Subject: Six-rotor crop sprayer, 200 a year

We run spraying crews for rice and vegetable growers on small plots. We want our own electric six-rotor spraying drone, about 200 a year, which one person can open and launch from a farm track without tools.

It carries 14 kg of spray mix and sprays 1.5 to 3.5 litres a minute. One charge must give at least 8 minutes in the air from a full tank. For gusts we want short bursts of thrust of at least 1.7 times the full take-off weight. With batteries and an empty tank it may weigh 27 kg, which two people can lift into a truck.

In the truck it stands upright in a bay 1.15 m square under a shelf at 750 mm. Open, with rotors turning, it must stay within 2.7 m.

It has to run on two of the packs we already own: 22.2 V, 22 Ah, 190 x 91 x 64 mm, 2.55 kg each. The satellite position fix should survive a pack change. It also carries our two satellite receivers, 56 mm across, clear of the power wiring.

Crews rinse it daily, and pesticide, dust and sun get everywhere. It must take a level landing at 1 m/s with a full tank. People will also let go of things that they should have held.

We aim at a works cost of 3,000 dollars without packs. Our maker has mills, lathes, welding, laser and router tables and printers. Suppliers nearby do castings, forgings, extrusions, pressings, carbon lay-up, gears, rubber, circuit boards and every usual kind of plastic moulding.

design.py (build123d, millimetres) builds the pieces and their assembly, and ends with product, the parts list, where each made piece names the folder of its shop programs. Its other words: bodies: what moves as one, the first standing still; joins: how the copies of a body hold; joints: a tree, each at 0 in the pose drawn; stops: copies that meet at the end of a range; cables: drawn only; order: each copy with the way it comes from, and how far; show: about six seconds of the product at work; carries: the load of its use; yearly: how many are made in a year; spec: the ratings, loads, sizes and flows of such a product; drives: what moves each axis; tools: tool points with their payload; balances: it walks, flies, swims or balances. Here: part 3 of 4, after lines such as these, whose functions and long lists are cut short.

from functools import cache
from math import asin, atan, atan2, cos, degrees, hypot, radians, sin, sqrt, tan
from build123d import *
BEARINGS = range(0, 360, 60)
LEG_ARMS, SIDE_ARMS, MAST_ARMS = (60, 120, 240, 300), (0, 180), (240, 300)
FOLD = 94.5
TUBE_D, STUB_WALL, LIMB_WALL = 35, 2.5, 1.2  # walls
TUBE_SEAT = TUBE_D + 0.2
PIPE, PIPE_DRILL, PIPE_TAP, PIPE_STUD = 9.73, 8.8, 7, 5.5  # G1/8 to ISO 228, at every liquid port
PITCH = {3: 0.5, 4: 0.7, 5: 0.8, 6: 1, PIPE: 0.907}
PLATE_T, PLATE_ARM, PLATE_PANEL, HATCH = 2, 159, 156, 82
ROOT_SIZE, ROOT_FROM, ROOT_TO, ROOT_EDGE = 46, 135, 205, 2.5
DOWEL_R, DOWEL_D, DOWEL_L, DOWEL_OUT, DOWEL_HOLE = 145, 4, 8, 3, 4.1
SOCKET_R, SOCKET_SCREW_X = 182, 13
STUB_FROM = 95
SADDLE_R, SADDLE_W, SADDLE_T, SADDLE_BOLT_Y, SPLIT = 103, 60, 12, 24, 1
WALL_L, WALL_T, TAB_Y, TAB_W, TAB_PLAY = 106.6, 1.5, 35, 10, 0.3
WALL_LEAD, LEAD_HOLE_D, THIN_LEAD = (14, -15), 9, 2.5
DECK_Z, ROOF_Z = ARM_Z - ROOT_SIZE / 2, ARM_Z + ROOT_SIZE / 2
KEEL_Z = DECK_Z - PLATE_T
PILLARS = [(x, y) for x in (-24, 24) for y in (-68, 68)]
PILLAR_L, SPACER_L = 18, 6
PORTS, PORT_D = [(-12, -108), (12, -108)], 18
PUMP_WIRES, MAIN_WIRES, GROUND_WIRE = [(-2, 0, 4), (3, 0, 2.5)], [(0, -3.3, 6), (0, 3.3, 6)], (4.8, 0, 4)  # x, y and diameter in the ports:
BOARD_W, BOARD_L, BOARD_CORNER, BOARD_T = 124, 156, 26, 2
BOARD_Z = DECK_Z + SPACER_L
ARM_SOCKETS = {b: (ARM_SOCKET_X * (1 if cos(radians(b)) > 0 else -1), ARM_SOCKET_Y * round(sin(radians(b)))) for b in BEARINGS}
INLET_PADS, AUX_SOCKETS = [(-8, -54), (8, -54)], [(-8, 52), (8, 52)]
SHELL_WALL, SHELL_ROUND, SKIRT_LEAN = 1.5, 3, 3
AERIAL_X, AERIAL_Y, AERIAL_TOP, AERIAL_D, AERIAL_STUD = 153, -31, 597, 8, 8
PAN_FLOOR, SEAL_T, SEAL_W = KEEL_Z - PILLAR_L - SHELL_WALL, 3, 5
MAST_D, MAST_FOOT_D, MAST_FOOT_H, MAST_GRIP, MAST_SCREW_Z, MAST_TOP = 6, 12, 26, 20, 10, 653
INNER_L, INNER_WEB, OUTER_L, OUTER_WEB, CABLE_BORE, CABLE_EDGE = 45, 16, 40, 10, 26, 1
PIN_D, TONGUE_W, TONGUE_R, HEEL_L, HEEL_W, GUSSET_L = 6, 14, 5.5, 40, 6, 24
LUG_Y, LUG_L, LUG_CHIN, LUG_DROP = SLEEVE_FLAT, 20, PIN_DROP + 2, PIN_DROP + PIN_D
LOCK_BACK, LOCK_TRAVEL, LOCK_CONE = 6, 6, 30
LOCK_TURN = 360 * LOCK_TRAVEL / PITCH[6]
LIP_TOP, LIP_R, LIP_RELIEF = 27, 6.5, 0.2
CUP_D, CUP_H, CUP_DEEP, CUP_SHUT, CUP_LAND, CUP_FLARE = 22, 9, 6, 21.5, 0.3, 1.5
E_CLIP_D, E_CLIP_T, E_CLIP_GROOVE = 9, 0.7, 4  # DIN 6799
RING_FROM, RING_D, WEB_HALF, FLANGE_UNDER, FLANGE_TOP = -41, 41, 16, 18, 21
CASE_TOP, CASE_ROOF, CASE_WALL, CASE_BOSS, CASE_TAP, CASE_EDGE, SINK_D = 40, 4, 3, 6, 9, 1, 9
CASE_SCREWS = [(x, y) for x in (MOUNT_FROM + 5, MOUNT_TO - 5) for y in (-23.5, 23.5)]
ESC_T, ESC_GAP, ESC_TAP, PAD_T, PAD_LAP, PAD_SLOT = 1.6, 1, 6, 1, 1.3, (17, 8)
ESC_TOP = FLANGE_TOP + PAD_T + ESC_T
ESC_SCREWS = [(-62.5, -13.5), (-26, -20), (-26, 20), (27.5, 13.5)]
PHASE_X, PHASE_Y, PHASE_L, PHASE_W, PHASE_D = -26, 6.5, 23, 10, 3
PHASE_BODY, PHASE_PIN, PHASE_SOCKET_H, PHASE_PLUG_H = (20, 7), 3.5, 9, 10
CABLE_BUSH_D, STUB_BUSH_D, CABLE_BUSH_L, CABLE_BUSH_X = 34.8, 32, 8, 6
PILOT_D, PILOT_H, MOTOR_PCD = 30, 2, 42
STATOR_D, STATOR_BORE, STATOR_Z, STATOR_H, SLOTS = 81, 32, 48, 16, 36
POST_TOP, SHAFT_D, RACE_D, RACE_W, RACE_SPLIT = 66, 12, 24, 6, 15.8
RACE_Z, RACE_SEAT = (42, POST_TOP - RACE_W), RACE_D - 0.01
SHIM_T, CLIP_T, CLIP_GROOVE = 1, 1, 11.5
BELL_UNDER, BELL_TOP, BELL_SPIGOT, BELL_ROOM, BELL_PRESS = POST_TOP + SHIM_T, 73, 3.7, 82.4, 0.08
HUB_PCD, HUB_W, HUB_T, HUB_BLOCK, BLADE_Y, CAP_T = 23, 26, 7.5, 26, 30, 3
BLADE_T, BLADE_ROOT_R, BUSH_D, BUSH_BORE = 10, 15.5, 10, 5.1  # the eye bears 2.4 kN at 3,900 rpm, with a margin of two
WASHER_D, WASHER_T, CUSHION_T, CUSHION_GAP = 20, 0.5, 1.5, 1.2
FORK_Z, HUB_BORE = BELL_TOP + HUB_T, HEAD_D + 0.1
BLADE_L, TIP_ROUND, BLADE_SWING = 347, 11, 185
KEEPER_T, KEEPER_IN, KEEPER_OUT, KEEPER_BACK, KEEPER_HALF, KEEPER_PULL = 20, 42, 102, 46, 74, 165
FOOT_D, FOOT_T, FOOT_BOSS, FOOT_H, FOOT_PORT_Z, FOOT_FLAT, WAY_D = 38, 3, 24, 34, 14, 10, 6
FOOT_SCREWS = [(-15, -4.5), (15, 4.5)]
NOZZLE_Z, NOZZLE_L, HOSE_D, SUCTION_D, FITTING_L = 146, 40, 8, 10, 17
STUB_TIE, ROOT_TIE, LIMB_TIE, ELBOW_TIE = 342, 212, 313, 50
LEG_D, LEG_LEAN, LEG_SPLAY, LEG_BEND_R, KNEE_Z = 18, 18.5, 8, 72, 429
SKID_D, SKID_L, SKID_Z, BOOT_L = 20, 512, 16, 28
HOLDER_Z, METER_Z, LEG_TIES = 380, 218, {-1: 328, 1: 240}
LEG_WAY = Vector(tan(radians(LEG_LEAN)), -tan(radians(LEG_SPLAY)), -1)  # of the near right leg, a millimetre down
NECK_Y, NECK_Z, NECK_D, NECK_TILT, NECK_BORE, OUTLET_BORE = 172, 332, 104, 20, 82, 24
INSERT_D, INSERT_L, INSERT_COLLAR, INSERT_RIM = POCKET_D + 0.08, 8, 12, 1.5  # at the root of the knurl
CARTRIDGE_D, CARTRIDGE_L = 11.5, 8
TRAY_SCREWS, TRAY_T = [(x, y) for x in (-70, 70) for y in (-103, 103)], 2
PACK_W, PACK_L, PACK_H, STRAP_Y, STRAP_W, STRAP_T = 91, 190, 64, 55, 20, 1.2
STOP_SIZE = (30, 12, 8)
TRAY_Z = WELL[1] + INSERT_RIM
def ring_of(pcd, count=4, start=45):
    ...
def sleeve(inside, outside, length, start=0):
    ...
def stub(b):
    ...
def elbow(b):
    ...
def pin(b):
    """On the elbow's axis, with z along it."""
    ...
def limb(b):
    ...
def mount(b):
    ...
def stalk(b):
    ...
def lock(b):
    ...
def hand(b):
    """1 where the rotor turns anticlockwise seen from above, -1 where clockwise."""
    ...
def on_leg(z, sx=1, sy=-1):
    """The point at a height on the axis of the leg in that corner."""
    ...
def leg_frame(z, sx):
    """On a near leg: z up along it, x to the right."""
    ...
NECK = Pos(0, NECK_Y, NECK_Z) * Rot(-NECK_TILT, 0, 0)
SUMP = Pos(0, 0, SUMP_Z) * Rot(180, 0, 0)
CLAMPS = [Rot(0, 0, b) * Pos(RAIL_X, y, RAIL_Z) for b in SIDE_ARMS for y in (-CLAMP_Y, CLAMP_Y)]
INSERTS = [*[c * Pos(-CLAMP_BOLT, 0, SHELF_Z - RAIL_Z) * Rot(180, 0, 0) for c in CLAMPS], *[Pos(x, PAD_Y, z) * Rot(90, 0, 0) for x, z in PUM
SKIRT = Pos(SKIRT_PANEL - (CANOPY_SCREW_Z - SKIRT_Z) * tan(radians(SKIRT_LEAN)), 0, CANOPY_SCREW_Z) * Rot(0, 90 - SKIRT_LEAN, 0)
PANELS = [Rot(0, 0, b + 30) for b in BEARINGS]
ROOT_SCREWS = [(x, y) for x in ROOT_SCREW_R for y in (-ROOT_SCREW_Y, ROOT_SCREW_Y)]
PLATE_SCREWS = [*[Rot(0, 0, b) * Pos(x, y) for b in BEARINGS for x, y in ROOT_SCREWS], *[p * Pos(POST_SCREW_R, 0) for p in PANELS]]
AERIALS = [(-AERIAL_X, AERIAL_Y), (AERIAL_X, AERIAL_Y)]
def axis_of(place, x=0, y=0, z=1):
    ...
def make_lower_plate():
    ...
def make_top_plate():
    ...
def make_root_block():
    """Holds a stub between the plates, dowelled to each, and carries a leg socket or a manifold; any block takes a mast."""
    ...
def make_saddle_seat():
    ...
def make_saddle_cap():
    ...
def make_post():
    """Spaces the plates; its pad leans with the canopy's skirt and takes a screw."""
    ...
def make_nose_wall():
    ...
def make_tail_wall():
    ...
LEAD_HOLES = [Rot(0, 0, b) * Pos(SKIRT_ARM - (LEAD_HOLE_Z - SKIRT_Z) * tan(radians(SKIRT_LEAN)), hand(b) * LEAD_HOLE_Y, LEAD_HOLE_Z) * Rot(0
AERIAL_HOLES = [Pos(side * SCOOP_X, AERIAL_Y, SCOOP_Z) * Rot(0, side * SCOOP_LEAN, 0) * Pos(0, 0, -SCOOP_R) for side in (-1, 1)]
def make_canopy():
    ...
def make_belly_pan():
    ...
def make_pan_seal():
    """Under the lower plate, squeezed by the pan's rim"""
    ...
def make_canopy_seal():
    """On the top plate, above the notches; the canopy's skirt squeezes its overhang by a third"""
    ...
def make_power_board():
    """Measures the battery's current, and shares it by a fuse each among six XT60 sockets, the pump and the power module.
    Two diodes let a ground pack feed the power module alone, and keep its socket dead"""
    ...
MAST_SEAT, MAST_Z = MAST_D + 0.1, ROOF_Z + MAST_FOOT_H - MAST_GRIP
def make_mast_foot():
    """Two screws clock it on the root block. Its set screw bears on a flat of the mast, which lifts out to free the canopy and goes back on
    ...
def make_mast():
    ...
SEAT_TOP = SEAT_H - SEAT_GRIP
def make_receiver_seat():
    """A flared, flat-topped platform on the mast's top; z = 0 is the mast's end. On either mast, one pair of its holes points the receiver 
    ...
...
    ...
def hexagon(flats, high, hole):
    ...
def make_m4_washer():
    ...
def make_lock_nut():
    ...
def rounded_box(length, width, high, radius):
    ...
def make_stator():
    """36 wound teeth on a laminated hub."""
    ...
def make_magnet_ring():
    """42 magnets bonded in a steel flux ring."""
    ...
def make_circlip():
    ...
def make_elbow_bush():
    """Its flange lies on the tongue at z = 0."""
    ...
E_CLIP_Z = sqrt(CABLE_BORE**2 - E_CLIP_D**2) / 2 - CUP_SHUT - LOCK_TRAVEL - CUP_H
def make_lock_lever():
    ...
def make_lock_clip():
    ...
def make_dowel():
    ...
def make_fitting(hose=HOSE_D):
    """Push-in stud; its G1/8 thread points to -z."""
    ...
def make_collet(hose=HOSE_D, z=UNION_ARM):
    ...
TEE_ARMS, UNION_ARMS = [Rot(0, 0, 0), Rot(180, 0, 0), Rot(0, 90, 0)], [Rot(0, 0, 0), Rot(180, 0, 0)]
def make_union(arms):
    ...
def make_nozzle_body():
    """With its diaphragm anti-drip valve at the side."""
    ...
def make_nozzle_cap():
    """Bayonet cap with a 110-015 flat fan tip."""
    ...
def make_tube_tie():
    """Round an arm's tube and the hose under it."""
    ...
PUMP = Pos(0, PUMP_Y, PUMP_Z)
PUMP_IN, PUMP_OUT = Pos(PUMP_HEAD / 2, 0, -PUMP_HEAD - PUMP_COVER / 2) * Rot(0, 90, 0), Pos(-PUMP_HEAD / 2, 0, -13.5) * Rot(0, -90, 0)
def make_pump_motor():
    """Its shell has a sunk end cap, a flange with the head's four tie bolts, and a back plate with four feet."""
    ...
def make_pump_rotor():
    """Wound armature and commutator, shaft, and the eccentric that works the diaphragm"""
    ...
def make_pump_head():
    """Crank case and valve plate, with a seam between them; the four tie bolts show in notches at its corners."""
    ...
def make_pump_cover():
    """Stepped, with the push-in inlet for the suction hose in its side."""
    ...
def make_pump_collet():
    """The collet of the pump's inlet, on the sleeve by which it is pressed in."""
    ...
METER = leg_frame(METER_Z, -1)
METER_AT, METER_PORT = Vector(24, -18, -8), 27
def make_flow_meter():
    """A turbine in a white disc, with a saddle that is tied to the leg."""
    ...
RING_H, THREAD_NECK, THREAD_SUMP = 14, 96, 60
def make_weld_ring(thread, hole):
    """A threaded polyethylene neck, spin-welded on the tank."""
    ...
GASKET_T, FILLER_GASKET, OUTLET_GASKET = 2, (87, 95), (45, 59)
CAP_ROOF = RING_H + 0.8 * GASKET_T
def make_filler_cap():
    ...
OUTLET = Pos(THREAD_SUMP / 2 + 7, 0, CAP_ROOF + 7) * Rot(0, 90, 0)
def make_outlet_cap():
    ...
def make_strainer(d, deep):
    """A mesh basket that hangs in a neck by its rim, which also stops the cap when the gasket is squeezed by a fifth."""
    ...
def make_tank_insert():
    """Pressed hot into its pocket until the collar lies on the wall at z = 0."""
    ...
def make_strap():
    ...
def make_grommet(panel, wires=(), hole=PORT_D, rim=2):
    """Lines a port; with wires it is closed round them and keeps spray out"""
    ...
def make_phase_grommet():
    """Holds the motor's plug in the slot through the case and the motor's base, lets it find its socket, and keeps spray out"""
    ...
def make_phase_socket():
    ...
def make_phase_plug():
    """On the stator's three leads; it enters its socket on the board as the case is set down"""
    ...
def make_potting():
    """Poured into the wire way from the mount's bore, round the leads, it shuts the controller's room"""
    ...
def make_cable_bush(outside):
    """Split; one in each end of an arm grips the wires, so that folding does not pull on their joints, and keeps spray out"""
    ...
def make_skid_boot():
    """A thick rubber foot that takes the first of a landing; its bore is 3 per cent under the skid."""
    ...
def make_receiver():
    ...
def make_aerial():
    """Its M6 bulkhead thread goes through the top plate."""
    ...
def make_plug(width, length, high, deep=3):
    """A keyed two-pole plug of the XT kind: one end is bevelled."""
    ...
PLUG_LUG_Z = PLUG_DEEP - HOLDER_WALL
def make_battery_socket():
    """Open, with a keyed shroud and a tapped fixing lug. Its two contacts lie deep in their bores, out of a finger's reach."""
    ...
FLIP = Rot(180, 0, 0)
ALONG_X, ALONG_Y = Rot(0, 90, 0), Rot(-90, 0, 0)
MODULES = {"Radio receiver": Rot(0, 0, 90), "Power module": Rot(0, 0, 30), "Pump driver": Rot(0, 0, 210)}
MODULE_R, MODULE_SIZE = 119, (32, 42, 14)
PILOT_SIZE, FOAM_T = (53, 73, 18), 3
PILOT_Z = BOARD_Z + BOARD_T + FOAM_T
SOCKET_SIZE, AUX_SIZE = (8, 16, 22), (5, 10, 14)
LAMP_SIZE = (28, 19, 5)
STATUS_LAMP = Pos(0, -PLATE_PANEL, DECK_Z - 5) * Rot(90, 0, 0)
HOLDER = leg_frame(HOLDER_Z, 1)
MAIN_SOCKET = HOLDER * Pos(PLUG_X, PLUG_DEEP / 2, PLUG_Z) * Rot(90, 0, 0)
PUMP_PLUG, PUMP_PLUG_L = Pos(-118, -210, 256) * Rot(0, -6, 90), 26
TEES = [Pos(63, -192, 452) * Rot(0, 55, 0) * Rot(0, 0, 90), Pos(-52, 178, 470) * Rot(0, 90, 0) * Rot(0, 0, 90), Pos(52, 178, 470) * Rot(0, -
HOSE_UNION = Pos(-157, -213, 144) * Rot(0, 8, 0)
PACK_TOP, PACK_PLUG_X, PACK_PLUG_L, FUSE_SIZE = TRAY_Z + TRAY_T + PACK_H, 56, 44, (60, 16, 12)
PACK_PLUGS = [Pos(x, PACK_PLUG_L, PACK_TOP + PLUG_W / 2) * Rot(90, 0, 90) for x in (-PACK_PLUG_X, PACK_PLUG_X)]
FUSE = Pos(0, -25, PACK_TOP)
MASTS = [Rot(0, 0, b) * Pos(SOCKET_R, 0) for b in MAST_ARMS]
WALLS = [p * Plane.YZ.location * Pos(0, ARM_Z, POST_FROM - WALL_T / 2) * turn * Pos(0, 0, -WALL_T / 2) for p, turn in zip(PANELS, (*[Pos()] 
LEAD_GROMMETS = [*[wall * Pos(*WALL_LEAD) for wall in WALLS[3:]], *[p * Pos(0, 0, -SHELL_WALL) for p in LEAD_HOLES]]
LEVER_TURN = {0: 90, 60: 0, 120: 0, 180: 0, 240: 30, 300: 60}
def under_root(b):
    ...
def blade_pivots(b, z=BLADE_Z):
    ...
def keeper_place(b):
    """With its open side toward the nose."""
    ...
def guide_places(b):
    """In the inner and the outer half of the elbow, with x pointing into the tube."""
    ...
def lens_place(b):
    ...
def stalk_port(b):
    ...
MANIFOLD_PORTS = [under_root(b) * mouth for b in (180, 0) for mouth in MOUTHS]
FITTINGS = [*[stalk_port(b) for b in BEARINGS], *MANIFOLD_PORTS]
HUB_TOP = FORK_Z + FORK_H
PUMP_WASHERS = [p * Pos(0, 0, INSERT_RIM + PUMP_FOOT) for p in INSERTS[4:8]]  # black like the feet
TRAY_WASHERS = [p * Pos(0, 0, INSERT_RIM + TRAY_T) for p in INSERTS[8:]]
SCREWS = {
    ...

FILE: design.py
    "Controller screw": ("ISO7380", 3, 6, [mount(b) * Pos(x, y, ESC_TOP) for b in BEARINGS for x, y in ESC_SCREWS]),
    "Case screw": ("ISO4762", 3, 10, [mount(b) * Pos(x, y, FLANGE_UNDER) * FLIP for b in BEARINGS for x, y in CASE_SCREWS]),
    "Motor screw": ("ISO10642", 4, 10, [mount(b) * Pos(x, y, CASE_TOP - CASE_ROOF) * FLIP for b in BEARINGS for x, y in ring_of(MOTOR_PCD)]),
    "Hub screw": ("ISO4762", 3, 28, [mount(b) * Pos(x, y, HUB_TOP + CAP_T) for b in BEARINGS for x, y in ring_of(HUB_PCD)]),
    "Blade bolt": ("ISO7380", 5, 22, [p for b in BEARINGS for p in blade_pivots(b, HUB_TOP + CAP_T)]),
    "Foot screw": ("ISO4762", 3, 8, [stalk(b) * Pos(x, y, FOOT_T) for b in BEARINGS for x, y in FOOT_SCREWS]),
}
NUTS = [p * Pos(0, 0, -2 * SOCKET_FLAT) * FLIP for p in SCREWS["Leg bolt"][3]]


def at(places, piece):
    return [place * piece for place in places]


def screws(name):
    return at(SCREWS[name][3], make_screw(*SCREWS[name][:3]))


def per_arm(frame, *offsets):
    return [frame(b) * offset for b in BEARINGS for offset in offsets or (Pos(),)]


if __name__ == "__main__":
    assembly = Compound(children=[
        Pos(0, 0, KEEL_Z) * make_lower_plate(),  # Lower plate-1
        Pos(0, 0, ROOF_Z) * make_top_plate(),  # Top plate-1
        *at(per_arm(stub), make_root_block()),  # Root block
        *at(per_arm(stub, Pos(SADDLE_R, 0, 0) * FLIP), make_saddle_seat()),  # Saddle seat
        *at(per_arm(stub, Pos(SADDLE_R, 0, 0)), make_saddle_cap()),  # Saddle cap
        *at(per_arm(stub, *[turn * Pos(DOWEL_R, 0, ROOT_SIZE / 2 + DOWEL_OUT - DOWEL_L) for turn in (Pos(), FLIP)]), make_dowel()),  # Root dowel
        *at(PANELS, make_post()),  # Post
        *at(WALLS[:3], make_nose_wall()),  # Nose wall
        *at(WALLS[3:], make_tail_wall()),  # Tail wall
        *at(LEAD_GROMMETS, make_grommet(WALL_T, [(0, 0, THIN_LEAD)], LEAD_HOLE_D, 1)),  # Lead grommet
        *at([p * Pos(0, 0, -SHELL_WALL) for p in AERIAL_HOLES], make_grommet(SHELL_WALL, [(0, 0, 5)], LEAD_HOLE_D, 1)),  # Aerial grommet
        Pos(0, 0, ROOF_Z + PLATE_T) * make_canopy_seal(),  # Canopy seal-1
        Pos() * make_canopy(),  # Canopy-1
        Pos() * make_belly_pan(),  # Belly pan-1
        Pos(0, 0, KEEL_Z - SEAL_T) * make_pan_seal(),  # Pan seal-1
        *at([Pos(x, y, KEEL_Z - PILLAR_L) for x, y in [(0, 0), *PILLARS]], hexagon(5.5, PILLAR_L, 3)),  # Pillar
        *at([Pos(x, y, PAN_FLOOR - 1) for x, y in [(0, 0), *PILLARS]], sleeve(3.2, 16, 1)),  # Pan washer
        *at([p * SKIRT for p in PANELS], make_m4_washer()),  # Canopy washer
        *at([Pos(x, y, KEEL_Z) for x, y in PORTS], make_grommet(PLATE_T)),  # Plate grommet
        Pos(*PORTS[0], PAN_FLOOR) * make_grommet(SHELL_WALL, PUMP_WIRES),  # Pump lead grommet-1
        Pos(*PORTS[1], PAN_FLOOR) * make_grommet(SHELL_WALL, [*MAIN_WIRES, GROUND_WIRE]),  # Main lead grommet-1
        *at([Pos(x, y, DECK_Z) for x, y in PILLARS], sleeve(3.2, 6, SPACER_L)),  # Board spacer
        Pos(0, 0, BOARD_Z) * make_power_board(),  # Power board-1
        *at([Pos(x, y, BOARD_Z + BOARD_T) for x, y in ARM_SOCKETS.values()], make_plug(*SOCKET_SIZE)),  # Arm socket
        *at([Pos(x, y, BOARD_Z + BOARD_T) for x, y in AUX_SOCKETS], make_plug(*AUX_SIZE)),  # Auxiliary socket
        Pos(0, 0, PILOT_Z - FOAM_T) * rounded_box(PILOT_SIZE[0] - 4, PILOT_SIZE[1] - 4, FOAM_T, 1),  # Damping pad-1
        Pos(0, 0, PILOT_Z) * rounded_box(*PILOT_SIZE, 4),  # Flight controller-1
        MODULES["Radio receiver"] * Pos(MODULE_R, 0, DECK_Z) * rounded_box(*MODULE_SIZE, 3),  # Radio receiver-1
        MODULES["Power module"] * Pos(MODULE_R, 0, DECK_Z) * rounded_box(*MODULE_SIZE, 3),  # Power module-1
        MODULES["Pump driver"] * Pos(MODULE_R, 0, DECK_Z) * rounded_box(*MODULE_SIZE, 3),  # Pump driver-1
        STATUS_LAMP * rounded_box(*LAMP_SIZE, 2),  # Status lamp-1
        *at([Pos(x, y, ROOF_Z + PLATE_T) for x, y in AERIALS], make_aerial()),  # Aerial
        *at([Pos(x, y, ROOF_Z) * FLIP for x, y in AERIALS], hexagon(10, 3, 6)),  # Aerial nut
        *at([m * Pos(0, 0, ROOF_Z) for m in MASTS], make_mast_foot()),  # Mast foot
        *at([m * Pos(0, 0, MAST_Z) for m in MASTS], make_mast()),  # Mast
        *at([m * Pos(0, 0, MAST_TOP) for m in MASTS], make_receiver_seat()),  # Receiver seat
        *at([Pos(m.position) * Pos(0, 0, MAST_TOP + SEAT_TOP) for m in MASTS], make_receiver()),  # Satellite receiver
        *at(per_arm(stub), make_stub_tube()),  # Stub tube
        *at(per_arm(elbow), make_inner_elbow()),  # Inner elbow
        *at(per_arm(pin, Pos(0, 0, LUG_Y)), make_elbow_pin()),  # Elbow pin
        *at(per_arm(pin, Pos(0, 0, TONGUE_W / 2), FLIP * Pos(0, 0, TONGUE_W / 2)), make_elbow_bush()),  # Elbow bush
        *at(per_arm(lock), make_lock_cup()),  # Lock cup
        *at([lock(b) * Pos(0, 0, CUP_H) * Rot(0, 0, LEVER_TURN[b]) for b in BEARINGS], make_lock_lever()),  # Lock lever
        *at(per_arm(lock, Pos(0, 0, CUP_H + E_CLIP_Z - E_CLIP_T)), make_lock_clip()),  # Lock clip
        *at(per_arm(limb), make_outer_elbow()),  # Outer elbow
        *at(per_arm(limb), make_outer_tube()),  # Outer tube
        *at(per_arm(mount), make_mount_clamp()),  # Mount clamp
        *at(per_arm(mount, Pos(0, 0, FLANGE_TOP)), make_thermal_pad()),  # Thermal pad
        *at(per_arm(mount, Pos(0, 0, FLANGE_TOP + PAD_T)), make_controller_board()),  # Controller board
        *at(per_arm(mount), make_potting()),  # Potting
        *at(per_arm(mount, Pos(PHASE_X, 0, ESC_TOP)), make_phase_socket()),  # Phase socket
        *at(per_arm(mount, Pos(PHASE_X, 0, ESC_TOP + PHASE_SOCKET_H)), make_phase_plug()),  # Phase plug
        *at(per_arm(mount), make_controller_case()),  # Controller case
        *at(per_arm(mount, Pos(PHASE_X, 0, CASE_TOP - CASE_ROOF)), make_phase_grommet()),  # Phase grommet
        *at(per_arm(mount, Pos(CABLE_BUSH_X, 0, 0)), make_cable_bush(CABLE_BUSH_D)),  # Cable bush
        *at(per_arm(stub, Pos(STUB_FROM, 0, 0)), make_cable_bush(STUB_BUSH_D)),  # Stub cable bush
        *at([p for b in BEARINGS for p in guide_places(b)], make_cable_guide()),  # Cable guide
        *at(per_arm(lens_place), make_lamp_lens()),  # Lamp lens
        *at(per_arm(lens_place, Pos(0, 0, 0.5)), sleeve(3, 30.6, 2.5)),  # Lamp module
        *at(per_arm(mount), make_motor_base()),  # Motor base
        *at(per_arm(mount), make_stator()),  # Stator
        *at(per_arm(mount, *[Pos(0, 0, z) for z in RACE_Z]), sleeve(RACE_SPLIT + 0.2, RACE_D, RACE_W)),  # Bearing outer ring
        *at(per_arm(mount, *[Pos(0, 0, z) for z in RACE_Z]), sleeve(SHAFT_D, RACE_SPLIT, RACE_W)),  # Bearing inner ring
        *at(per_arm(mount), make_motor_shaft()),  # Motor shaft
        *at(per_arm(mount, Pos(0, 0, POST_TOP)), sleeve(SHAFT_D + 0.1, 15, SHIM_T)),  # Shim
        *at(per_arm(mount, Pos(0, 0, CLIP_Z)), make_circlip()),  # Circlip
        *at(per_arm(mount), make_motor_bell()),  # Motor bell
        *at(per_arm(mount), make_magnet_ring()),  # Magnet ring
        *at(per_arm(mount, Pos(0, 0, BELL_TOP)), make_hub()),  # Hub
        *at(per_arm(mount, Pos(0, 0, HUB_TOP)), make_hub_plate()),  # Hub plate
        *at([p for b in BEARINGS for p in blade_pivots(b, FORK_Z)], make_blade_bush()),  # Blade bush
        *at([p for b in BEARINGS for p in blade_pivots(b, FORK_Z)], sleeve(BUSH_D + 0.2, WASHER_D, CUSHION_T)),  # Blade cushion
        *at([p * Pos(0, 0, z) for b in BEARINGS for p in blade_pivots(b) for z in (-BLADE_T / 2 - WASHER_T, BLADE_T / 2)], sleeve(BUSH_D + 0.2, WASHER_D, WASHER_T)),  # Blade washer
        *at([p * Rot(0, 0, 180) for b in BEARINGS if hand(b) > 0 for p in blade_pivots(b)], make_left_blade()),  # Left blade
        *at([p * Rot(0, 0, 180) for b in BEARINGS if hand(b) < 0 for p in blade_pivots(b)], make_right_blade()),  # Right blade
        *at(per_arm(keeper_place), make_keeper()),  # Keeper
        *at(per_arm(stalk), make_stalk_foot()),  # Stalk foot
        *at(per_arm(stalk), make_stalk_tube()),  # Stalk tube
        *at(per_arm(stalk), make_nozzle_body()),  # Nozzle body
        *at(per_arm(stalk, Pos(0, 0, NOZZLE_Z + NOZZLE_L)), make_nozzle_cap()),  # Nozzle cap
        *at(FITTINGS, make_fitting()),  # Hose fitting
        *at(per_arm(stub, Pos(STUB_TIE, 0, 0)) + per_arm(limb, Pos(LIMB_TIE, 0, 0)), make_tube_tie()),  # Hose tie
        limb(180) * Pos(ELBOW_TIE, 0, 0) * ALONG_X * sleeve(TUBE_D, TUBE_D + 2, 3, -1.5),  # Elbow tie-1
        *at([stub(b) * Pos(ROOT_TIE, 0, 0) * ALONG_X for b in MAST_ARMS], sleeve(TUBE_D, TUBE_D + 2.4, 3.6, -1.8)),  # Root tie
        *at([under_root(b) for b in SIDE_ARMS], make_manifold()),  # Manifold
        *at(TEES, make_union(TEE_ARMS)),  # Hose tee
        HOSE_UNION * make_union(UNION_ARMS),  # Hose union-1
        *at([t * arm for t in TEES for arm in TEE_ARMS] + [HOSE_UNION * arm for arm in UNION_ARMS], make_collet()),  # Collet
        *at([under_root(b) for b in LEG_ARMS], make_leg_socket()),  # Leg socket
        *at([Rot(0, 0, b) for b in SIDE_ARMS], make_leg()),  # Leg
        *at([Rot(0, 0, b) for b in SIDE_ARMS], make_mirrored_leg()),  # Mirrored leg
        *at([Rot(0, 0, b) for b in SIDE_ARMS], make_rail()),  # Rail
        *at([Rot(0, 0, b) * Pos(on_leg(SKID_Z).X, 0, SKID_Z) * ALONG_Y for b in SIDE_ARMS], make_skid()),  # Skid
        *at([Rot(0, 0, b) * Pos(on_leg(SKID_Z).X, s * SKID_L / 2, SKID_Z) * Rot(-90 * s, 0, 0) for b in SIDE_ARMS for s in (-1, 1)], make_skid_boot()),  # Skid boot
        *at(CLAMPS, make_clamp_seat()),  # Clamp seat
        *at([*[c * FLIP for c in CLAMPS], HOLDER * Plane((0, 0, 0), x_dir=(0, 1, 0), z_dir=(-1, 0, 0)).location], make_clamp_cap()),  # Clamp cap
        HOLDER * make_plug_holder(),  # Plug holder-1
        MAIN_SOCKET * make_battery_socket(),  # Battery socket-1
        *at([leg_frame(z, side) for side, z in LEG_TIES.items()], sleeve(LEG_D, LEG_D + 2, 3, -1.5)),  # Leg tie
        Pos() * make_tank(),  # Tank-1
        *at(INSERTS, make_tank_insert()),  # Tank insert
        NECK * make_weld_ring(THREAD_NECK, NECK_BORE),  # Filler neck-1
        NECK * make_strainer(NECK_BORE, 32),  # Filler strainer-1
        NECK * sleeve(*FILLER_GASKET, GASKET_T, RING_H),  # Filler gasket-1
        NECK * make_filler_cap(),  # Filler cap-1
        SUMP * make_weld_ring(THREAD_SUMP, OUTLET_BORE),  # Outlet neck-1
        SUMP * make_strainer(OUTLET_BORE, 6),  # Outlet strainer-1
        SUMP * sleeve(*OUTLET_GASKET, GASKET_T, RING_H),  # Outlet gasket-1
        SUMP * make_outlet_cap(),  # Outlet cap-1
        SUMP * OUTLET * make_fitting(SUCTION_D),  # Suction fitting-1
        PUMP * make_pump_motor(),  # Pump motor-1
        PUMP * make_pump_rotor(),  # Pump rotor-1
        PUMP * make_pump_head(),  # Pump head-1
        PUMP * make_pump_cover(),  # Pump cover-1
        *at(PUMP_WASHERS, make_m4_washer()),  # Pump washer
        PUMP * PUMP_IN * make_pump_collet(),  # Pump collet-1

        PUMP * PUMP_OUT * make_fitting(),  # Pressure fitting-1
        PUMP_PLUG * make_plug(*SOCKET_SIZE[:2], PUMP_PLUG_L),  # Pump plug-1
        METER * make_flow_meter(),  # Flow meter-1
        METER * sleeve(LEG_D, LEG_D + 2, 3, -1.5),  # Meter tie-1
        Pos(0, 0, TRAY_Z) * make_battery_tray(),  # Battery tray-1
        *at(TRAY_WASHERS, make_m4_washer()),  # Tray washer
        *at([Pos(x, 0, TRAY_Z + TRAY_T) for x in (-PACK_W / 2, PACK_W / 2)], rounded_box(PACK_W, PACK_L, PACK_H, 6)),  # Battery pack
        *at([Pos(0, 0, TRAY_Z + TRAY_T) * p for p in GridLocations(PACK_W, PACK_L + STOP_SIZE[1], 2, 2)], rounded_box(*STOP_SIZE, 3)),  # Pack stop
        *at([Pos(0, y, TRAY_Z) for y in (-STRAP_Y, STRAP_Y)], make_strap()),  # Battery strap
        *at(PACK_PLUGS, make_plug(PLUG_W, PLUG_L, PACK_PLUG_L)),  # Pack connector
        FUSE * rounded_box(*FUSE_SIZE, 3),  # Main fuse-1
        *at(NUTS, make_lock_nut()),  # Lock nut
        *screws("Keel screw"),  # Keel screw
        *screws("Roof screw"),  # Roof screw
        *screws("Saddle bolt"),  # Saddle bolt
        *screws("Board screw"),  # Board screw
        *screws("Pillar screw"),  # Pillar screw
        *screws("Pan screw"),  # Pan screw
        *screws("Canopy screw"),  # Canopy screw
        *screws("Dog screw"),  # Dog screw
        *screws("Mast dog"),  # Mast dog
        *screws("Mast bolt"),  # Mast bolt
        *screws("Mast screw"),  # Mast screw
        *screws("Socket screw"),  # Socket screw
        *screws("Manifold screw"),  # Manifold screw
        *screws("Leg bolt"),  # Leg bolt
        *screws("Tank screw"),  # Tank screw
        *screws("Clamp bolt"),  # Clamp bolt
        *screws("Holder screw"),  # Holder screw
        *screws("Lug screw"),  # Lug screw
        *screws("Pump screw"),  # Pump screw
        *screws("Tray screw"),  # Tray screw
        *screws("Cross screw"),  # Cross screw
        *screws("Crown screw"),  # Crown screw
        *screws("Pin screw"),  # Pin screw
        *screws("Pinch screw"),  # Pinch screw
        *screws("Key screw"),  # Key screw
        *screws("Controller screw"),  # Controller screw
        *screws("Case screw"),  # Case screw
        *screws("Motor screw"),  # Motor screw
        *screws("Hub screw"),  # Hub screw
        *screws("Blade bolt"),  # Blade bolt
        *screws("Foot screw"),  # Foot screw
    ])


# ======== Product

MILLED, BLACK, BRIGHT = "aluminium 6061-T6", "black anodised", "aluminium"
FRAME_STUFF = "aluminium 6061-T6"
BLADE_STUFF = "PA6-GF30"
LEG_STUFF, RED = "aluminium 6061-T6", "#d0141e plastic"
MADE = {
    "Lower plate": (FRAME_STUFF, BLACK), "Top plate": (FRAME_STUFF, BLACK), "Battery tray": ("phenolic laminate", "black plastic"),
    "Stub tube": (FRAME_STUFF, BLACK), "Outer tube": (FRAME_STUFF, BLACK),
    "Root block": (MILLED, BLACK), "Saddle seat": (MILLED, BLACK), "Saddle cap": (MILLED, BLACK), "Post": (MILLED, BLACK), "Inner elbow": (MILLED, BLACK), "Outer elbow": (MILLED, BLACK),
    "Lock cup": (MILLED, BLACK), "Hub": (MILLED, BLACK), "Hub plate": (MILLED, BLACK), "Stalk foot": (MILLED, BLACK), "Stalk tube": (MILLED, BLACK),
    "Manifold": (MILLED, BLACK), "Leg socket": (MILLED, BLACK), "Clamp seat": (MILLED, BLACK), "Clamp cap": (MILLED, BLACK), "Mast foot": (MILLED, BLACK), "Receiver seat": (MILLED, BLACK),
    "Mast": ("aluminium 7075-T6", BRIGHT), "Mount clamp": ("aluminium 6063-T6", BRIGHT), "Controller case": (MILLED, BRIGHT), "Motor base": (MILLED, BRIGHT), "Motor bell": (MILLED, BRIGHT),
    "Elbow pin": ("stainless steel 420", "stainless steel"), "Motor shaft": ("stainless steel 303", "stainless steel"), "Blade bush": ("stainless steel 303", "stainless steel"),
    "Leg": (LEG_STUFF, "black paint"), "Mirrored leg": (LEG_STUFF, "black paint"), "Rail": (LEG_STUFF, "black paint"), "Skid": (LEG_STUFF, "black paint"),
    "Canopy": ("ASA", RED), "Belly pan": ("ASA", RED), "Tank": ("HDPE", "#ececf0 plastic"), "Plug holder": ("PA12", "black plastic"), "Lamp lens": ("PC", "clear"),
    "Left blade": (BLADE_STUFF, "#3c3c3e plastic"), "Right blade": (BLADE_STUFF, "#3c3c3e plastic"),
    "Keeper": ("foam", "#2c2c2c foam"), "Pan seal": ("foam", "black foam"), "Thermal pad": ("silicone", "grey rubber"),
    "Power board": ("FR4", "black plastic"), "Controller board": ("FR4", "green plastic"),
    "Nose wall": ("ABS", "black plastic"), "Tail wall": ("ABS", "black plastic"), "Canopy seal": ("foam", "black foam"), "Cable guide": ("acetal (POM)", "black plastic"),
}


def thread(male, d, pitch, start, end):
    return {"male": male, "d": d, "pitch": pitch, "from": list(start), "to": list(end)}


def along_z(male, d, pitch, z0, z1):
    return thread(male, d, pitch, (0, 0, z0), (0, 0, z1))


def unit(name, material, finish, grams, *threads, **more):
    return {"bought": name, "material": material, "finish": finish, "grams": grams, **({"threads": list(threads)} if threads else {}), **more}


MOTOR, PUMP_UNIT = "frameless outrunner motor 8120, 100 rpm/V, 48 V 3000 W", "two-wire brushed DC motor 48 V 60 W with diaphragm pump, 4 l/min, 0.45 MPa"
MAIN_PLUG = "two-pole anti-spark battery connector with 7 mm contacts, 150 A, 300 A peak"
NOZZLE, UNION = "spray nozzle with anti-drip valve and 110-015 fan tip", "push-in union for 8 mm hose"
STUD_THREAD = along_z(True, PIPE, PITCH[PIPE], 0, -PIPE_STUD)
BOUGHT = {
    **{name: {"bought": f"{standard} M{d}x{length}", "finish": "stainless steel"} for name, (standard, d, length, _) in SCREWS.items()},
    "Holder screw": {"bought": "TAPPING 3.9x22"}, "Hub screw": {"bought": "ISO4762 M3x28", "finish": "blackened steel"},
    "Lock nut": {"bought": "ISO10511 M4", "finish": "stainless steel"}, "Aerial nut": {"bought": "ISO4035 M6"},
    "Canopy washer": {"bought": "ISO7089 M4", "finish": "stainless steel"}, "Root dowel": {"bought": "ISO2338 4x8", "finish": "stainless steel"},
    "Pump washer": {"bought": "ISO7089 M4", "material": "stainless steel", "finish": "blackened stainless steel"}, "Tray washer": {"bought": "ISO7089 M4", "finish": "stainless steel"},
    "Lock clip": {"bought": "DIN6799 4", "finish": "stainless steel"},
    "Blade washer": unit("nylon thrust washer 10.2 x 20 x 0.5", "PA6", "black plastic", 0.15), "Blade cushion": unit("rubber washer 10.2 x 20 x 1.5, 50 Shore A", "rubber EPDM", "black rubber", 0.4),
    "Bearing outer ring": {"bought": "BEARING 6901"}, "Bearing inner ring": {"bought": "BEARING 6901"},
    "Stator": unit(MOTOR, "copper", "copper", 330), "Magnet ring": unit(MOTOR, "steel", "blackened steel", 110),
    "Shim": unit("shim ring 12 x 15 x 1", "stainless steel", "stainless steel", 0.5),  # picked in steps of 0.1, so that the circlip just enters its groove
    "Circlip": unit("circlip DIN 471 12 x 1", "spring steel", "blackened steel", 0.5, flexible=True),
    "Elbow bush": unit("flanged plain bush 6 x 7 x 6, PTFE-lined", "stainless steel 316", "stainless steel", 0.6), "Pan washer": unit("nylon washer 3.2 x 16 x 1", "PA6", "black plastic", 0.2),
    "Pillar": unit("hexagon pillar M3 x 18, tapped through", "aluminium", BRIGHT, 1, along_z(False, 3, 0.5, 0, PILLAR_L)), "Board spacer": unit("nylon spacer 3.2 x 6 x 6", "PA6", "white plastic", 0.2),
    "Lock lever": unit("captive clamping lever with stud M6 x 26, clip groove and nylon locking patch", "steel", "black paint", 11, along_z(True, 6, 1, 0, E_CLIP_Z)),
    "Plate grommet": unit("open grommet for an 18 mm hole in 2 mm sheet", "rubber EPDM", "black rubber", 1),
    **dict.fromkeys(("Pump lead grommet", "Main lead grommet"), unit("membrane grommet for an 18 mm hole, pierced by its cables", "rubber EPDM", "black rubber", 1.5)),
    **dict.fromkeys(("Lead grommet", "Aerial grommet"), unit("membrane grommet for a 9 mm hole, pierced", "rubber EPDM", "black rubber", 0.4)),
    "Skid boot": unit("rubber foot 32 mm for 20 mm tube, 50 Shore A", "rubber EPDM", "black rubber", 20),
    "Potting": unit("silicone potting resin, poured", "silicone", "grey rubber", 0.5),
    "Phase socket": unit("three-pole board socket with 3.5 mm contacts, 35 A, 70 A peak", "PA6", "yellow plastic", 3), "Phase plug": unit("three-pole plug with 3.5 mm contacts, 35 A, 70 A peak", "PA6", "yellow plastic", 4),
    "Phase grommet": unit("oval grommet 23 x 10", "rubber EPDM", "black rubber", 1), "Cable bush": unit("split multi-hole sealing bush for a 32.6 bore, 8 long", "rubber EPDM", "black rubber", 7),
    "Stub cable bush": unit("split multi-hole sealing bush for a 30 bore, 8 long", "rubber EPDM", "black rubber", 6),
    "Arm socket": unit("XT60 socket with its plug, 60 A", "PA6", "yellow plastic", 7), "Auxiliary socket": unit("XT30 socket with its plug, 15 A", "PA6", "yellow plastic", 2),
    "Pump plug": unit("XT60 plug pair, 60 A", "PA6", "#f5c030 plastic", 7),
    "Battery socket": unit(f"{MAIN_PLUG}, panel socket", "PA6", "#f09a30 plastic", 20, thread(False, 3, PITCH[3], (0, PLUG_SCREW, PLUG_LUG_Z), (0, PLUG_SCREW, PLUG_LUG_Z - PLUG_LUG_T))),
    "Pack connector": unit(f"{MAIN_PLUG}, mated pair", "PA6", "black plastic", 45), "Main fuse": unit("bolt-down MIDI fuse 200 A 58 V in an insulating sleeve", "PA6", "black plastic", 30),
    "Damping pad": unit("self-adhesive damping foam 49 x 69 x 3", "foam", "black foam", 2),
    "Flight controller": unit("flight controller with inertial unit and barometer, 5 V 3 W", "aluminium", BLACK, 90),
    "Radio receiver": unit("radio receiver 2.4 GHz, 5 V 1 W", "ABS", "black plastic", 20), "Power module": unit("power module 60 V to 5 V, 15 W, fused", "aluminium", BLACK, 40),
    "Pump driver": unit("PWM speed controller for a brushed motor, 60 V 5 A", "aluminium", BLACK, 30), "Status lamp": unit("status LED lamp 5 V 0.5 W", "PC", "#f4d8dc plastic", 8),
    "Lamp module": unit("potted LED disc 30 mm, 12 V 1 W", "FR4", "white plastic", 4), "Satellite receiver": unit("satellite receiver with compass, 5 V 0.5 W", "ABS", "white plastic", 40),
    "Aerial": unit("bulkhead aerial 2.4 GHz", "TPE", "black plastic", 8, along_z(True, 6, 1, 0, -AERIAL_STUD)),
    "Battery pack": unit("lithium polymer battery 6S 22.2 V 22 Ah, with protection and thermistor", "battery", "#30343c plastic", 2550),
    "Battery strap": unit("hook-and-loop strap 20 x 560", "fabric", "black fabric", 10, flexible=True), "Pack stop": unit("rubber buffer 30 x 12 x 8", "rubber EPDM", "black rubber", 3),
    "Hose tie": unit("cable tie 3 x 150", "PA6", "black plastic", 0.5, flexible=True), "Root tie": unit("cable tie 3 x 150", "PA6", "white plastic", 0.5, flexible=True),
    **dict.fromkeys(("Meter tie", "Leg tie"), unit("cable tie 3 x 100", "PA6", "black plastic", 0.3, flexible=True)), "Elbow tie": unit("cable tie 3 x 150", "PA6", "black plastic", 0.5, flexible=True),
    "Hose fitting": unit("push-in stud fitting G1/8 with seal, for 8 mm hose", "acetal (POM)", "#3a62d8 plastic", 4, STUD_THREAD),
    "Suction fitting": unit("push-in stud fitting G1/8 with seal, for 10 mm hose", "stainless steel 316", "stainless steel", 13, STUD_THREAD),
    "Pressure fitting": unit("push-in stud fitting G1/8 with seal, for 8 mm hose", "stainless steel 316", "stainless steel", 11, STUD_THREAD),
    "Hose tee": unit(UNION, "acetal (POM)", "black plastic", 10), "Hose union": unit(UNION, "acetal (POM)", "black plastic", 10), "Collet": unit(UNION, "acetal (POM)", "#3a62d8 plastic", 0.5),
    "Nozzle body": unit(NOZZLE, "PA6", "black plastic", 22), "Nozzle cap": unit(NOZZLE, "acetal (POM)", "#12a068 plastic", 8),
    "Pump motor": unit(PUMP_UNIT, "steel", "black plastic", 190), "Pump rotor": unit(PUMP_UNIT, "steel", "steel", 110), "Pump head": unit(PUMP_UNIT, "PP", "#f5e020 plastic", 35, thread(False, PIPE, PITCH[PIPE], PUMP_OUT.position, PUMP_OUT.position + Vector(PIPE_TAP, 0, 0))),
    "Pump cover": unit(PUMP_UNIT, "PP", "black plastic", 15), "Pump collet": unit("push-in cartridge for 10 mm hose", "acetal (POM)", "#3a62d8 plastic", 0.7),
    "Flow meter": unit("turbine flow meter 0.3 to 6 l/min, 5 V", "acetal (POM)", "white plastic", 35),
    "Tank insert": unit("flanged knurled heat-set insert M4 x 8", "stainless steel 316", "stainless steel", 2.3, along_z(False, 4, PITCH[4], INSERT_RIM, -INSERT_L)),
    "Filler neck": unit("spin-weld neck 96 x 4", "HDPE", "#ececf0 plastic", 28, along_z(True, THREAD_NECK, 4, 2, RING_H)),
    "Filler cap": unit("vented tank cap 96 x 4", "PP", "#e6dc28 plastic", 50, along_z(False, THREAD_NECK, 4, 2.5, CAP_ROOF)),
    "Outlet neck": unit("spin-weld neck 60 x 4", "HDPE", "#ececf0 plastic", 30, along_z(True, THREAD_SUMP, 4, 2, RING_H)),
    "Outlet cap": unit("outlet cap 60 x 4 with G1/8 port", "PP", "black plastic", 35, along_z(False, THREAD_SUMP, 4, 2.5, CAP_ROOF), thread(False, PIPE, PITCH[PIPE], OUTLET.position, OUTLET.position - Vector(PIPE_TAP, 0, 0))),
    "Filler strainer": unit("basket strainer 82", "LDPE", "white plastic", 20), "Outlet strainer": unit("basket strainer 24", "LDPE", "white plastic", 3),
    "Filler gasket": unit("flat gasket 87 x 95 x 2", "rubber FKM", "black rubber", 4), "Outlet gasket": unit("flat gasket 45 x 59 x 2", "rubber FKM", "black rubber", 4),
}
PIECES = {**{name: {"folder": name.lower().replace(" ", "_"), "material": material, "finish": finish} for name, (material, finish) in MADE.items()}, **BOUGHT}
PIECES["Root block"]["threads"] = [thread(False, 6, 1, (SOCKET_R, 0, ROOT_SIZE / 2), (SOCKET_R, 0, TUBE_SEAT / 2))]
PIECES["Inner elbow"]["threads"] = [thread(False, 6, 1, (-LOCK_BACK, 0, LIP_TOP), (-LOCK_BACK, 0, CABLE_BORE / 2))]


def copies(name, *numbers):
    return [f"{name}-{n}" for n in numbers]


def first(name, count, skip=0):
    return copies(name, *range(skip + 1, skip + count + 1))


def every(name):
    return first(name, len(SCREWS[name][3]))


def of(b, name, count=1, skip=0):
    """The copies of a piece on the arm at that bearing."""
    return first(name, count, skip + count * (b // 60))


def one(b, *names):
    return [of(b, name)[0] for name in names]


def blades(b):
    return first("Left blade" if hand(b) > 0 else "Right blade", 2, 2 * (b // 120))


def point(place, x=0, y=0, z=0):
    return [round(v, 3) for v in (place * Pos(x, y, z)).position]


def way(place, x=0, y=0, z=1):
    return [round(v, 6) for v in axis_of(place, x, y, z).normalized()]


def put(names, place=Pos(), towards=(0, 0, 1), travel=40):
    return {"put": names, "from": way(place, *towards), "travel": travel}


def drive_in(name, names=None):
    """Steps for screws, each along its own axis."""
    _, _, length, places = SCREWS[name]
    ways = {}
    for copy in names or every(name):
        ways.setdefault(tuple(way(places[int(copy.rpartition("-")[2]) - 1])), []).append(copy)
    return [{"put": batch, "from": list(direction), "travel": length + 2} for direction, batch in ways.items()]


def group(name, *steps):
    return {"group": name, "steps": list(steps)}


def tied(*names):
    return {"put": list(names), "in_place": "tied"}


OUT, IN, LEFT, RIGHT, BELOW = (1, 0, 0), (-1, 0, 0), (0, 1, 0), (0, -1, 0), (0, 0, -1)
bodies, joins, joints, stops, drives, order = {"frame": ["Lower plate-1"]}, [], [], [], [], []

for b in BEARINGS:
    n, m, s = b // 60 + 1, mount(b), stalk(b)
    outer, inner = of(b, "Bearing outer ring", 2), of(b, "Bearing inner ring", 2)
    washers, eyes, dowels, (tie,), (stub_bush,) = of(b, "Blade washer", 4), of(b, "Elbow bush", 2), of(b, "Root dowel", 2), of(b, "Hose tie", 1, 6), of(b, "Stub cable bush")
    guide = of(b, "Cable guide", 2)[1]
    bodies[f"arm {n}"] = [*one(b, "Outer elbow", "Outer tube", "Mount clamp", "Thermal pad", "Controller board", "Controller case", "Lamp lens", "Lamp module", "Motor base", "Stator", "Potting",
                               "Phase socket", "Phase plug", "Phase grommet", "Cable bush", "Stalk foot", "Stalk tube", "Nozzle body", "Nozzle cap", "Hose fitting"), *outer, *eyes, tie, guide, of(b, "Cross screw", 2)[1],
                          of(b, "Crown screw", 2)[1], *of(b, "Pinch screw", 3), *of(b, "Key screw", 4), *of(b, "Controller screw", 4), *of(b, "Case screw", 4), *of(b, "Motor screw", 4), *of(b, "Foot screw", 2)]
    bodies[f"rotor {n}"] = [*one(b, "Motor bell", "Magnet ring", "Motor shaft", "Shim", "Circlip", "Hub", "Hub plate"), *inner, *washers, *of(b, "Hub screw", 4),
                            *of(b, "Blade bush", 2), *of(b, "Blade cushion", 2), *of(b, "Blade bolt", 2)]
    bodies[f"lock {n}"], bodies[f"keeper {n}"] = one(b, "Lock lever", "Lock cup", "Lock clip"), one(b, "Keeper")
    joins += [[*one(b, p, q), how] for p, q, how in (
        ("Stub tube", "Root block", "glue"), ("Stub tube", "Inner elbow", "glue"), ("Outer tube", "Outer elbow", "glue"), ("Mount clamp", "Outer tube", "clamp"), ("Lock cup", "Lock lever", "glue"),
        ("Lamp lens", "Mount clamp", "glue"), ("Lamp module", "Lamp lens", "glue"), ("Stator", "Motor base", "glue"), ("Magnet ring", "Motor bell", "press"), ("Motor shaft", "Motor bell", "press"),
        ("Circlip", "Motor shaft", "snap"), ("Stalk tube", "Stalk foot", "glue"), ("Nozzle body", "Stalk tube", "glue"), ("Hose tie", "Stub tube", "tie"),
        ("Phase grommet", "Controller case", "glue"), ("Cable bush", "Outer tube", "press"), ("Phase plug", "Phase grommet", "glue"), ("Phase socket", "Controller board", "solder"),
        ("Potting", "Mount clamp", "glue"), ("Lock clip", "Lock lever", "snap"))]
    joins += [[p, *one(b, q), how] for ps, q, how in ((outer, "Motor base", "press"), (inner, "Motor shaft", "glue"), ([tie], "Outer tube", "tie"), ([stub_bush], "Stub tube", "press"),
                                                      (eyes, "Outer elbow", "press"), (dowels, "Root block", "press")) for p in ps]
    # Threadlocker, on the screws that turn or shake most; every other screw in metal has it too
    joins += [[p, *one(b, q), "glue"] for name, count, q in (("Blade bolt", 2, "Hub"), ("Hub screw", 4, "Motor bell"), ("Motor screw", 4, "Motor base"), ("Pin screw", 1, "Elbow pin"),
                                                             ("Key screw", 4, "Mount clamp")) for p in of(b, name, count)]
    joins.append([*one(b, "Arm socket"), "Power board-1", "solder"])

    raised = {f"elbow {n}": FOLD}
    joints += [
        {"name": f"keeper {n}", "type": "slide", "on": "frame", "moves": f"keeper {n}", "at": point(keeper_place(b)), "axis": way(keeper_place(b), *OUT), "range": [0, KEEPER_PULL], "loose": True},
        # Raised, the arm is held by the lock cup; folded, its weight keeps it on the heels.
        {"name": f"elbow {n}", "type": "hinge", "on": "frame", "moves": f"arm {n}", "at": point(pin(b)), "axis": way(pin(b), *BELOW), "range": [0, FOLD], "holds_by": one(b, "Lock cup", "Outer elbow")},
        # Six turns open it, until the clip on its stud meets the roof of the cable way; the cup then clears the lip, and the nylon patch keeps it there.
        {"name": f"lock {n}", "type": "screw", "on": "frame", "moves": f"lock {n}", "at": point(lock(b)), "axis": [0, 0, -1], "pitch": PITCH[6], "range": [0, LOCK_TURN], "after": raised},
        {"name": f"rotor {n}", "type": "hinge", "on": f"arm {n}", "moves": f"rotor {n}", "at": point(m, z=STATOR_Z), "axis": way(m, z=hand(b)), "after": raised}]
    stops += [{"joint": f"elbow {n}", "at": angle, "between": one(b, "Outer elbow", "Inner elbow")} for angle in (0, FOLD)]
    stops += [{"joint": f"lock {n}", "at": 0, "between": one(b, "Lock clip", "Inner elbow")}, {"joint": f"lock {n}", "at": LOCK_TURN, "between": one(b, "Lock cup", "Outer elbow")}]
    drives.append({"joint": f"rotor {n}", "by": one(b, "Stator", "Magnet ring"), "rated": 2.5, "peak": 5.5, "speed": 23400, "brake": False})  # 3,900 rpm with its propeller, for 140 N
    for side, letter, pivot, blade, washer in zip((1, -1), "ab", blade_pivots(b), blades(b), washers[1::2]):
        bodies[f"blade {n}{letter}"] = [blade]
        joints.append({"name": f"blade {n}{letter}", "type": "hinge", "on": f"rotor {n}", "moves": f"blade {n}{letter}", "at": point(pivot), "axis": way(pivot, z=side), "range": [0, BLADE_SWING],
                       "after": raised, "holds_by": [washer, blade]})

    order += [
        # While an elbow half's bond cures, a waxed jig pin keeps the holes for its crown screw open and in line.
        group(f"stub {n}", {"put": one(b, "Stub tube")}, put(one(b, "Root block"), stub(b), IN, 120), put(one(b, "Inner elbow"), stub(b), OUT), *drive_in("Cross screw", of(b, "Cross screw", 2)[:1]),
              put(dowels[:1], travel=10), put(dowels[1:], towards=BELOW, travel=10)),
        group(f"bell {n}", {"put": one(b, "Motor bell")}, put(one(b, "Motor shaft"), m), put(one(b, "Magnet ring"), m, BELOW), put(one(b, "Shim"), m, BELOW)),
        group(f"motor {n}", {"put": one(b, "Motor base")}, put([outer[0], inner[0]], m, BELOW), put([outer[1], inner[1]], m), put(one(b, "Phase plug", "Stator"), m), put([f"@bell {n}"], m),
              put(one(b, "Circlip"), m, BELOW), put(one(b, "Controller case"), m, BELOW), *drive_in("Motor screw", of(b, "Motor screw", 4)), put(one(b, "Phase grommet"), m, BELOW)),
        group(f"lamp {n}", {"put": one(b, "Lamp lens")}, put(one(b, "Lamp module"), m, IN)),
        group(f"nozzle {n}", {"put": one(b, "Stalk tube")}, put(one(b, "Nozzle body", "Nozzle cap"), s)),
        # The board comes with the arm's leads on it. They are threaded down the wire way and through the tube, and the split bush is laid round them.
        group(f"controller {n}", {"put": one(b, "Controller board")}, put(one(b, "Phase socket"), m)),
        group(f"mount {n}", {"put": one(b, "Mount clamp")}, put(one(b, "Thermal pad"), m), put([f"@controller {n}"], m), *drive_in("Controller screw", of(b, "Controller screw", 4)),
              {"put": one(b, "Potting"), "in_place": "poured"}, put([f"@motor {n}"], m), *drive_in("Case screw", of(b, "Case screw", 4))),
        group(f"arm {n}", {"put": one(b, "Outer tube")}, put(one(b, "Cable bush"), m, OUT), put(one(b, "Outer elbow"), m, IN), *drive_in("Cross screw", of(b, "Cross screw", 2)[1:]),
              put([f"@mount {n}"], m, OUT, 100), put([guide], m, IN), *drive_in("Crown screw", of(b, "Crown screw", 2)[1:]),
              *drive_in("Key screw", of(b, "Key screw", 4)), *drive_in("Pinch screw", of(b, "Pinch screw", 3)), put([f"@lamp {n}"], m, OUT), put(one(b, "Stalk foot"), s), *drive_in("Foot screw", of(b, "Foot screw", 2)),
              put(one(b, "Hose fitting"), stalk_port(b), travel=8), put([f"@nozzle {n}"], s), *[put([eye], pin(b), (0, 0, z), 7) for eye, z in zip(eyes, (1, -1))])]

PAN_GROMMETS, TANK_INSERTS, BAY_WALLS = ["Pump lead grommet-1", "Main lead grommet-1"], first("Tank insert", len(INSERTS)), first("Nose wall", 3) + first("Tail wall", 3)
CANOPY_GROMMETS = first("Lead grommet", 2, 3) + first("Aerial grommet", 2)
bodies["arm 4"].append("Elbow tie-1")
bodies["pump"] = ["Pump rotor-1"]
joints.append({"name": "pump", "type": "hinge", "on": "frame", "moves": "pump", "at": point(PUMP), "axis": [0, 0, 1]})
drives.append({"joint": "pump", "by": ["Pump motor-1", "Pump rotor-1"], "rated": 0.15, "peak": 0.4, "speed": 18000, "brake": False})
joins += [
    *[[f"{name}-1", "Lower plate-1", "glue"] for name in (*MODULES, "Pan seal")],  # modules on double-sided foam tape
    ["Damping pad-1", "Power board-1", "glue"], ["Flight controller-1", "Damping pad-1", "glue"], ["Status lamp-1", "Post-5", "glue"],
    *[[c, "Power board-1", "solder"] for c in first("Auxiliary socket", 2)], *[[c, "Belly pan-1", "snap"] for c in PAN_GROMMETS],
    *[[c, "Lower plate-1", "snap"] for c in first("Plate grommet", 2)], *[[c, "Canopy-1", "snap"] for c in CANOPY_GROMMETS], *[[f"Lead grommet-{k}", f"Tail wall-{k}", "snap"] for k in (1, 2, 3)],
    *[[c, "Lower plate-1", "glue"] for c in BAY_WALLS], ["Canopy seal-1", "Top plate-1", "glue"], *[[f"Mast dog-{k}", f"Root block-{k + 4}", "glue"] for k in (1, 2)],
    *[[f"{p}-{k}", f"{q}-{k}", "glue"] for k in (1, 2) for p, q in (("Receiver seat", "Mast"), ("Satellite receiver", "Receiver seat"))],
    *[[f"Root tie-{k}", f"Stub tube-{k + 4}", "tie"] for k in (1, 2)], ["Elbow tie-1", "Outer tube-4", "tie"], ["Leg tie-1", "Mirrored leg-2", "tie"], ["Leg tie-2", "Leg-1", "tie"],
    *[[f"{leg}-{k}", f"{bar}-{k}", "weld"] for k in (1, 2) for leg in ("Leg", "Mirrored leg") for bar in ("Rail", "Skid")],  # TIG, all round
    *[[f"Skid boot-{k + 1}", f"Skid-{k // 2 + 1}", "press"] for k in range(4)], *[[f"Clamp {half}-{k + 1}", f"Rail-{k // 2 + 1}", "clamp"] for k in range(4) for half in ("seat", "cap")],
    ["Clamp cap-5", "Leg-1", "clamp"], ["Plug holder-1", "Leg-1", "clamp"], ["Pump collet-1", "Pump cover-1", "press"],
    *[[c, "Tank-1", "press"] for c in TANK_INSERTS],  # heat-set; the tank's weight bears on their collars
    ["Filler neck-1", "Tank-1", "weld"], ["Outlet neck-1", "Tank-1", "weld"],  # spin welds
    # Fuse and connectors sit on self-adhesive hook-and-loop pads, so that the rotors' wash can't shake them
    ["Main fuse-1", "Battery pack-1", "glue"], *[[f"Pack connector-{k}", f"Battery pack-{k}", "glue"] for k in (1, 2)],
    *[[c, "Battery tray-1", "glue"] for c in first("Pack stop", 4)],  # they keep the packs' ends off the tray's screws
    ["Meter tie-1", "Mirrored leg-2", "tie"], ["Meter tie-1", "Flow meter-1", "tie"],
    *[[strap, held, "tie"] for strap in first("Battery strap", 2) for held in ("Battery tray-1", *first("Battery pack", 2))]]

order += [
    *[group(f"leg frame {k}", {"put": [f"Rail-{k}"]}, put([f"Leg-{k}"], Rot(0, 0, b), RIGHT), put([f"Mirrored leg-{k}"], Rot(0, 0, b), LEFT), put([f"Skid-{k}"], Rot(0, 0, b), (LEG_WAY.X, 0, -1)),
            *[put([boot], Rot(0, 0, b), end) for boot, end in zip(first("Skid boot", 2, 2 * k - 2), (RIGHT, LEFT))]) for k, b in enumerate(SIDE_ARMS, 1)],
    # A heated tip presses each insert into the moulded tank.
    group("undercarriage", {"put": ["Tank-1"]}, *[put([c], p, travel=INSERT_L + 3) for c, p in zip(TANK_INSERTS, INSERTS)], put(["Filler neck-1"], NECK), put(["Outlet neck-1"], SUMP),
          put(["Outlet strainer-1"], SUMP), put(["Outlet gasket-1"], SUMP), put(["Outlet cap-1"], SUMP), put(["Suction fitting-1"], SUMP * OUTLET, travel=8),
          put(["Filler strainer-1"], NECK, travel=70), put(["Filler gasket-1"], NECK), put(["Filler cap-1"], NECK),
          put(["Pump motor-1", "Pump rotor-1", "Pump head-1", "Pump cover-1"], towards=RIGHT), put(first("Pump washer", 4), towards=RIGHT), *drive_in("Pump screw"),
          put(["Pump collet-1"], PUMP * PUMP_IN, travel=CARTRIDGE_L + 2), put(["Pressure fitting-1"], PUMP * PUMP_OUT, travel=8),
          put(["Battery tray-1"], travel=100), put(first("Tray washer", 4), travel=100), *drive_in("Tray screw"), put(first("Pack stop", 4), travel=100), put(first("Clamp seat", 4), towards=BELOW, travel=70),
          *[{"put": [f"@leg frame {k}"], "path": [[0, 0, -12], [side * 200, 0, 0]]} for k, side in ((1, 1), (2, -1))],
          put(first("Clamp cap", 4), towards=BELOW), *drive_in("Tank screw"), *drive_in("Clamp bolt"),
          put(["Plug holder-1"], HOLDER, OUT), put(["Clamp cap-5"], HOLDER, IN), *drive_in("Holder screw"),
          put(["Battery socket-1"], HOLDER, LEFT), *drive_in("Lug screw"), put(["Flow meter-1"], METER, (METER_AT.X, METER_AT.Y, 0)), tied("Meter tie-1", *first("Leg tie", 2))),
    group("power board", {"put": ["Power board-1"]}, put(first("Arm socket", 6) + first("Auxiliary socket", 2)), put(["Damping pad-1"]), put(["Flight controller-1"])),
    group("top plate", {"put": ["Top plate-1"]}, put(first("Aerial", 2)), put(first("Aerial nut", 2), towards=BELOW)),
    group("belly pan", {"put": ["Belly pan-1"]}, put(PAN_GROMMETS, towards=BELOW)),
    group("canopy", {"put": ["Canopy-1"]}, *[put([c], p, travel=8) for c, p in zip(CANOPY_GROMMETS, LEAD_HOLES + AERIAL_HOLES)]),
    *[group(f"wall {k}", {"put": [f"Tail wall-{k}"]}, put([f"Lead grommet-{k}"], p, travel=8)) for k, p in enumerate(WALLS[3:], 1)],
    {"put": ["Lower plate-1"]}, put(first("Plate grommet", 2)), put(first("Pillar", 5), towards=BELOW), *drive_in("Pillar screw"), put(first("Board spacer", 4)), put(["@power board"]), *drive_in("Board screw"),
    put([f"{name}-1" for name in MODULES])]
# One hand holds each saddle, stub and post while the other screws it down.
for b in BEARINGS:
    order += [put(one(b, "Saddle seat")), *drive_in("Keel screw", of(b, "Keel screw", 2, len(PLATE_SCREWS))), put([f"@stub {b // 60 + 1}"], travel=60), *drive_in("Keel screw", of(b, "Keel screw", len(ROOT_SCREWS)))]
order += [put(BAY_WALLS[:3], travel=60), *[put([f"@wall {k}"], travel=60) for k in (1, 2, 3)]]
for b in BEARINGS:
    order += [put(one(b, "Post"), travel=60), *drive_in("Keel screw", of(b, "Keel screw", 1, len(PLATE_SCREWS) - len(PANELS)))]
order += [
    put(first("Saddle cap", 6)), put(["@top plate"]), *drive_in("Roof screw"), *drive_in("Saddle bolt"), *drive_in("Dog screw"), *drive_in("Mast dog"),
    put(["Canopy seal-1"], travel=80), put(first("Mast foot", 2)), *drive_in("Mast bolt"),
    put(["Pan seal-1"], towards=BELOW), put(["@belly pan"], towards=BELOW), put(first("Pan washer", 5), towards=BELOW), *drive_in("Pan screw"), put(["Status lamp-1"], towards=RIGHT),
    put(first("Leg socket", 4) + first("Manifold", 2), towards=BELOW), *drive_in("Socket screw"), *drive_in("Manifold screw"),
    *[put([c], p, travel=8) for c, p in zip(first("Hose fitting", 6, 6), MANIFOLD_PORTS)],
    put(["@undercarriage"], towards=BELOW, travel=60), *drive_in("Leg bolt"), *[put([c], p, travel=8) for c, p in zip(first("Lock nut", 4), NUTS)]]
for b in BEARINGS:
    m, washers = mount(b), of(b, "Blade washer", 4)
    order += [put([f"@arm {b // 60 + 1}"], m, travel=300), put(one(b, "Elbow pin"), pin(b)), *drive_in("Pin screw", one(b, "Pin screw")),
              put(of(b, "Cable guide", 2)[:1], elbow(b), OUT), *drive_in("Crown screw", of(b, "Crown screw", 2)[:1]),
              group(f"lock {b // 60 + 1}", {"put": one(b, "Lock lever")}, put(one(b, "Lock cup"), towards=BELOW)), put([f"@lock {b // 60 + 1}"]), put(one(b, "Lock clip"), elbow(b), OUT, 15),
              {"put": one(b, "Stub cable bush"), "path": [point(Rot(0, 0, b), *move) for move in ((-9, 0, 0), (0, 0, 4), (-14, 0, 0), (0, 0, 60))]},  # round the leads, once they are through and coiled
              put(one(b, "Hub"), m), put(of(b, "Blade bush", 2), m), put(of(b, "Blade cushion", 2), m), put(washers[::2], m),
              *[put([blade], m) for blade in blades(b)[:: hand(b)]], put(washers[1::2], m), put(one(b, "Hub plate"), m),
              *drive_in("Hub screw", of(b, "Hub screw", 4)), *drive_in("Blade bolt", of(b, "Blade bolt", 2))]
order += [
    *[put([f"Hose tee-{k + 1}", *first("Collet", 3, 3 * k)], towards=LEFT if k else RIGHT) for k in range(3)], put(["Hose union-1", *first("Collet", 2, 9)], towards=RIGHT), put(["Pump plug-1"], towards=RIGHT),
    tied(*first("Hose tie", 12), *first("Root tie", 2), "Elbow tie-1"), put(["@canopy"], travel=140), *[put([c], p * SKIRT, travel=5) for c, p in zip(first("Canopy washer", 6), PANELS)], *drive_in("Canopy screw"),
    put(first("Mast", 2)), put(first("Receiver seat", 2)), *drive_in("Mast screw"), put(first("Satellite receiver", 2)),
    {"put": ["Battery pack-1"], "path": [[0, 0, 90], [PACK_W / 2, 0, 0], [0, -320, 0]]}, {"put": ["Battery pack-2"], "path": [[0, 0, 90], [-PACK_W / 2, 0, 0], [0, -320, 0]]}, tied(*first("Battery strap", 2)),
    put([*first("Pack connector", 2), "Main fuse-1"]),
    *[put(one(b, "Keeper"), keeper_place(b), OUT, KEEPER_PULL) for b in BEARINGS]]


def via(place, position, direction, body="frame"):
    return [body, point(place, *position), way(place, *direction)]


def free(position, direction):
    return via(Pos(), position, direction)


def cable(d, finish, *through):
    return {"d": d, "finish": finish, "through": list(through)}


def hose(*through, d=HOSE_D):
    return cable(d, "#dcdcd4 plastic", *through)


def leaves(port, z=FITTING_L - 8, body="frame"):
    return via(port, (0, 0, z), (0, 0, 1), body)


def enters(port, z=FITTING_L - 8, body="frame"):
    return via(port, (0, 0, z), BELOW, body)


def out_of(port, z=FITTING_L):
    return leaves(port, z - 8), leaves(port, z + 1)


def into(port, z=FITTING_L, body="frame"):
    return enters(port, z + 1, body), enters(port, z - 8, body)
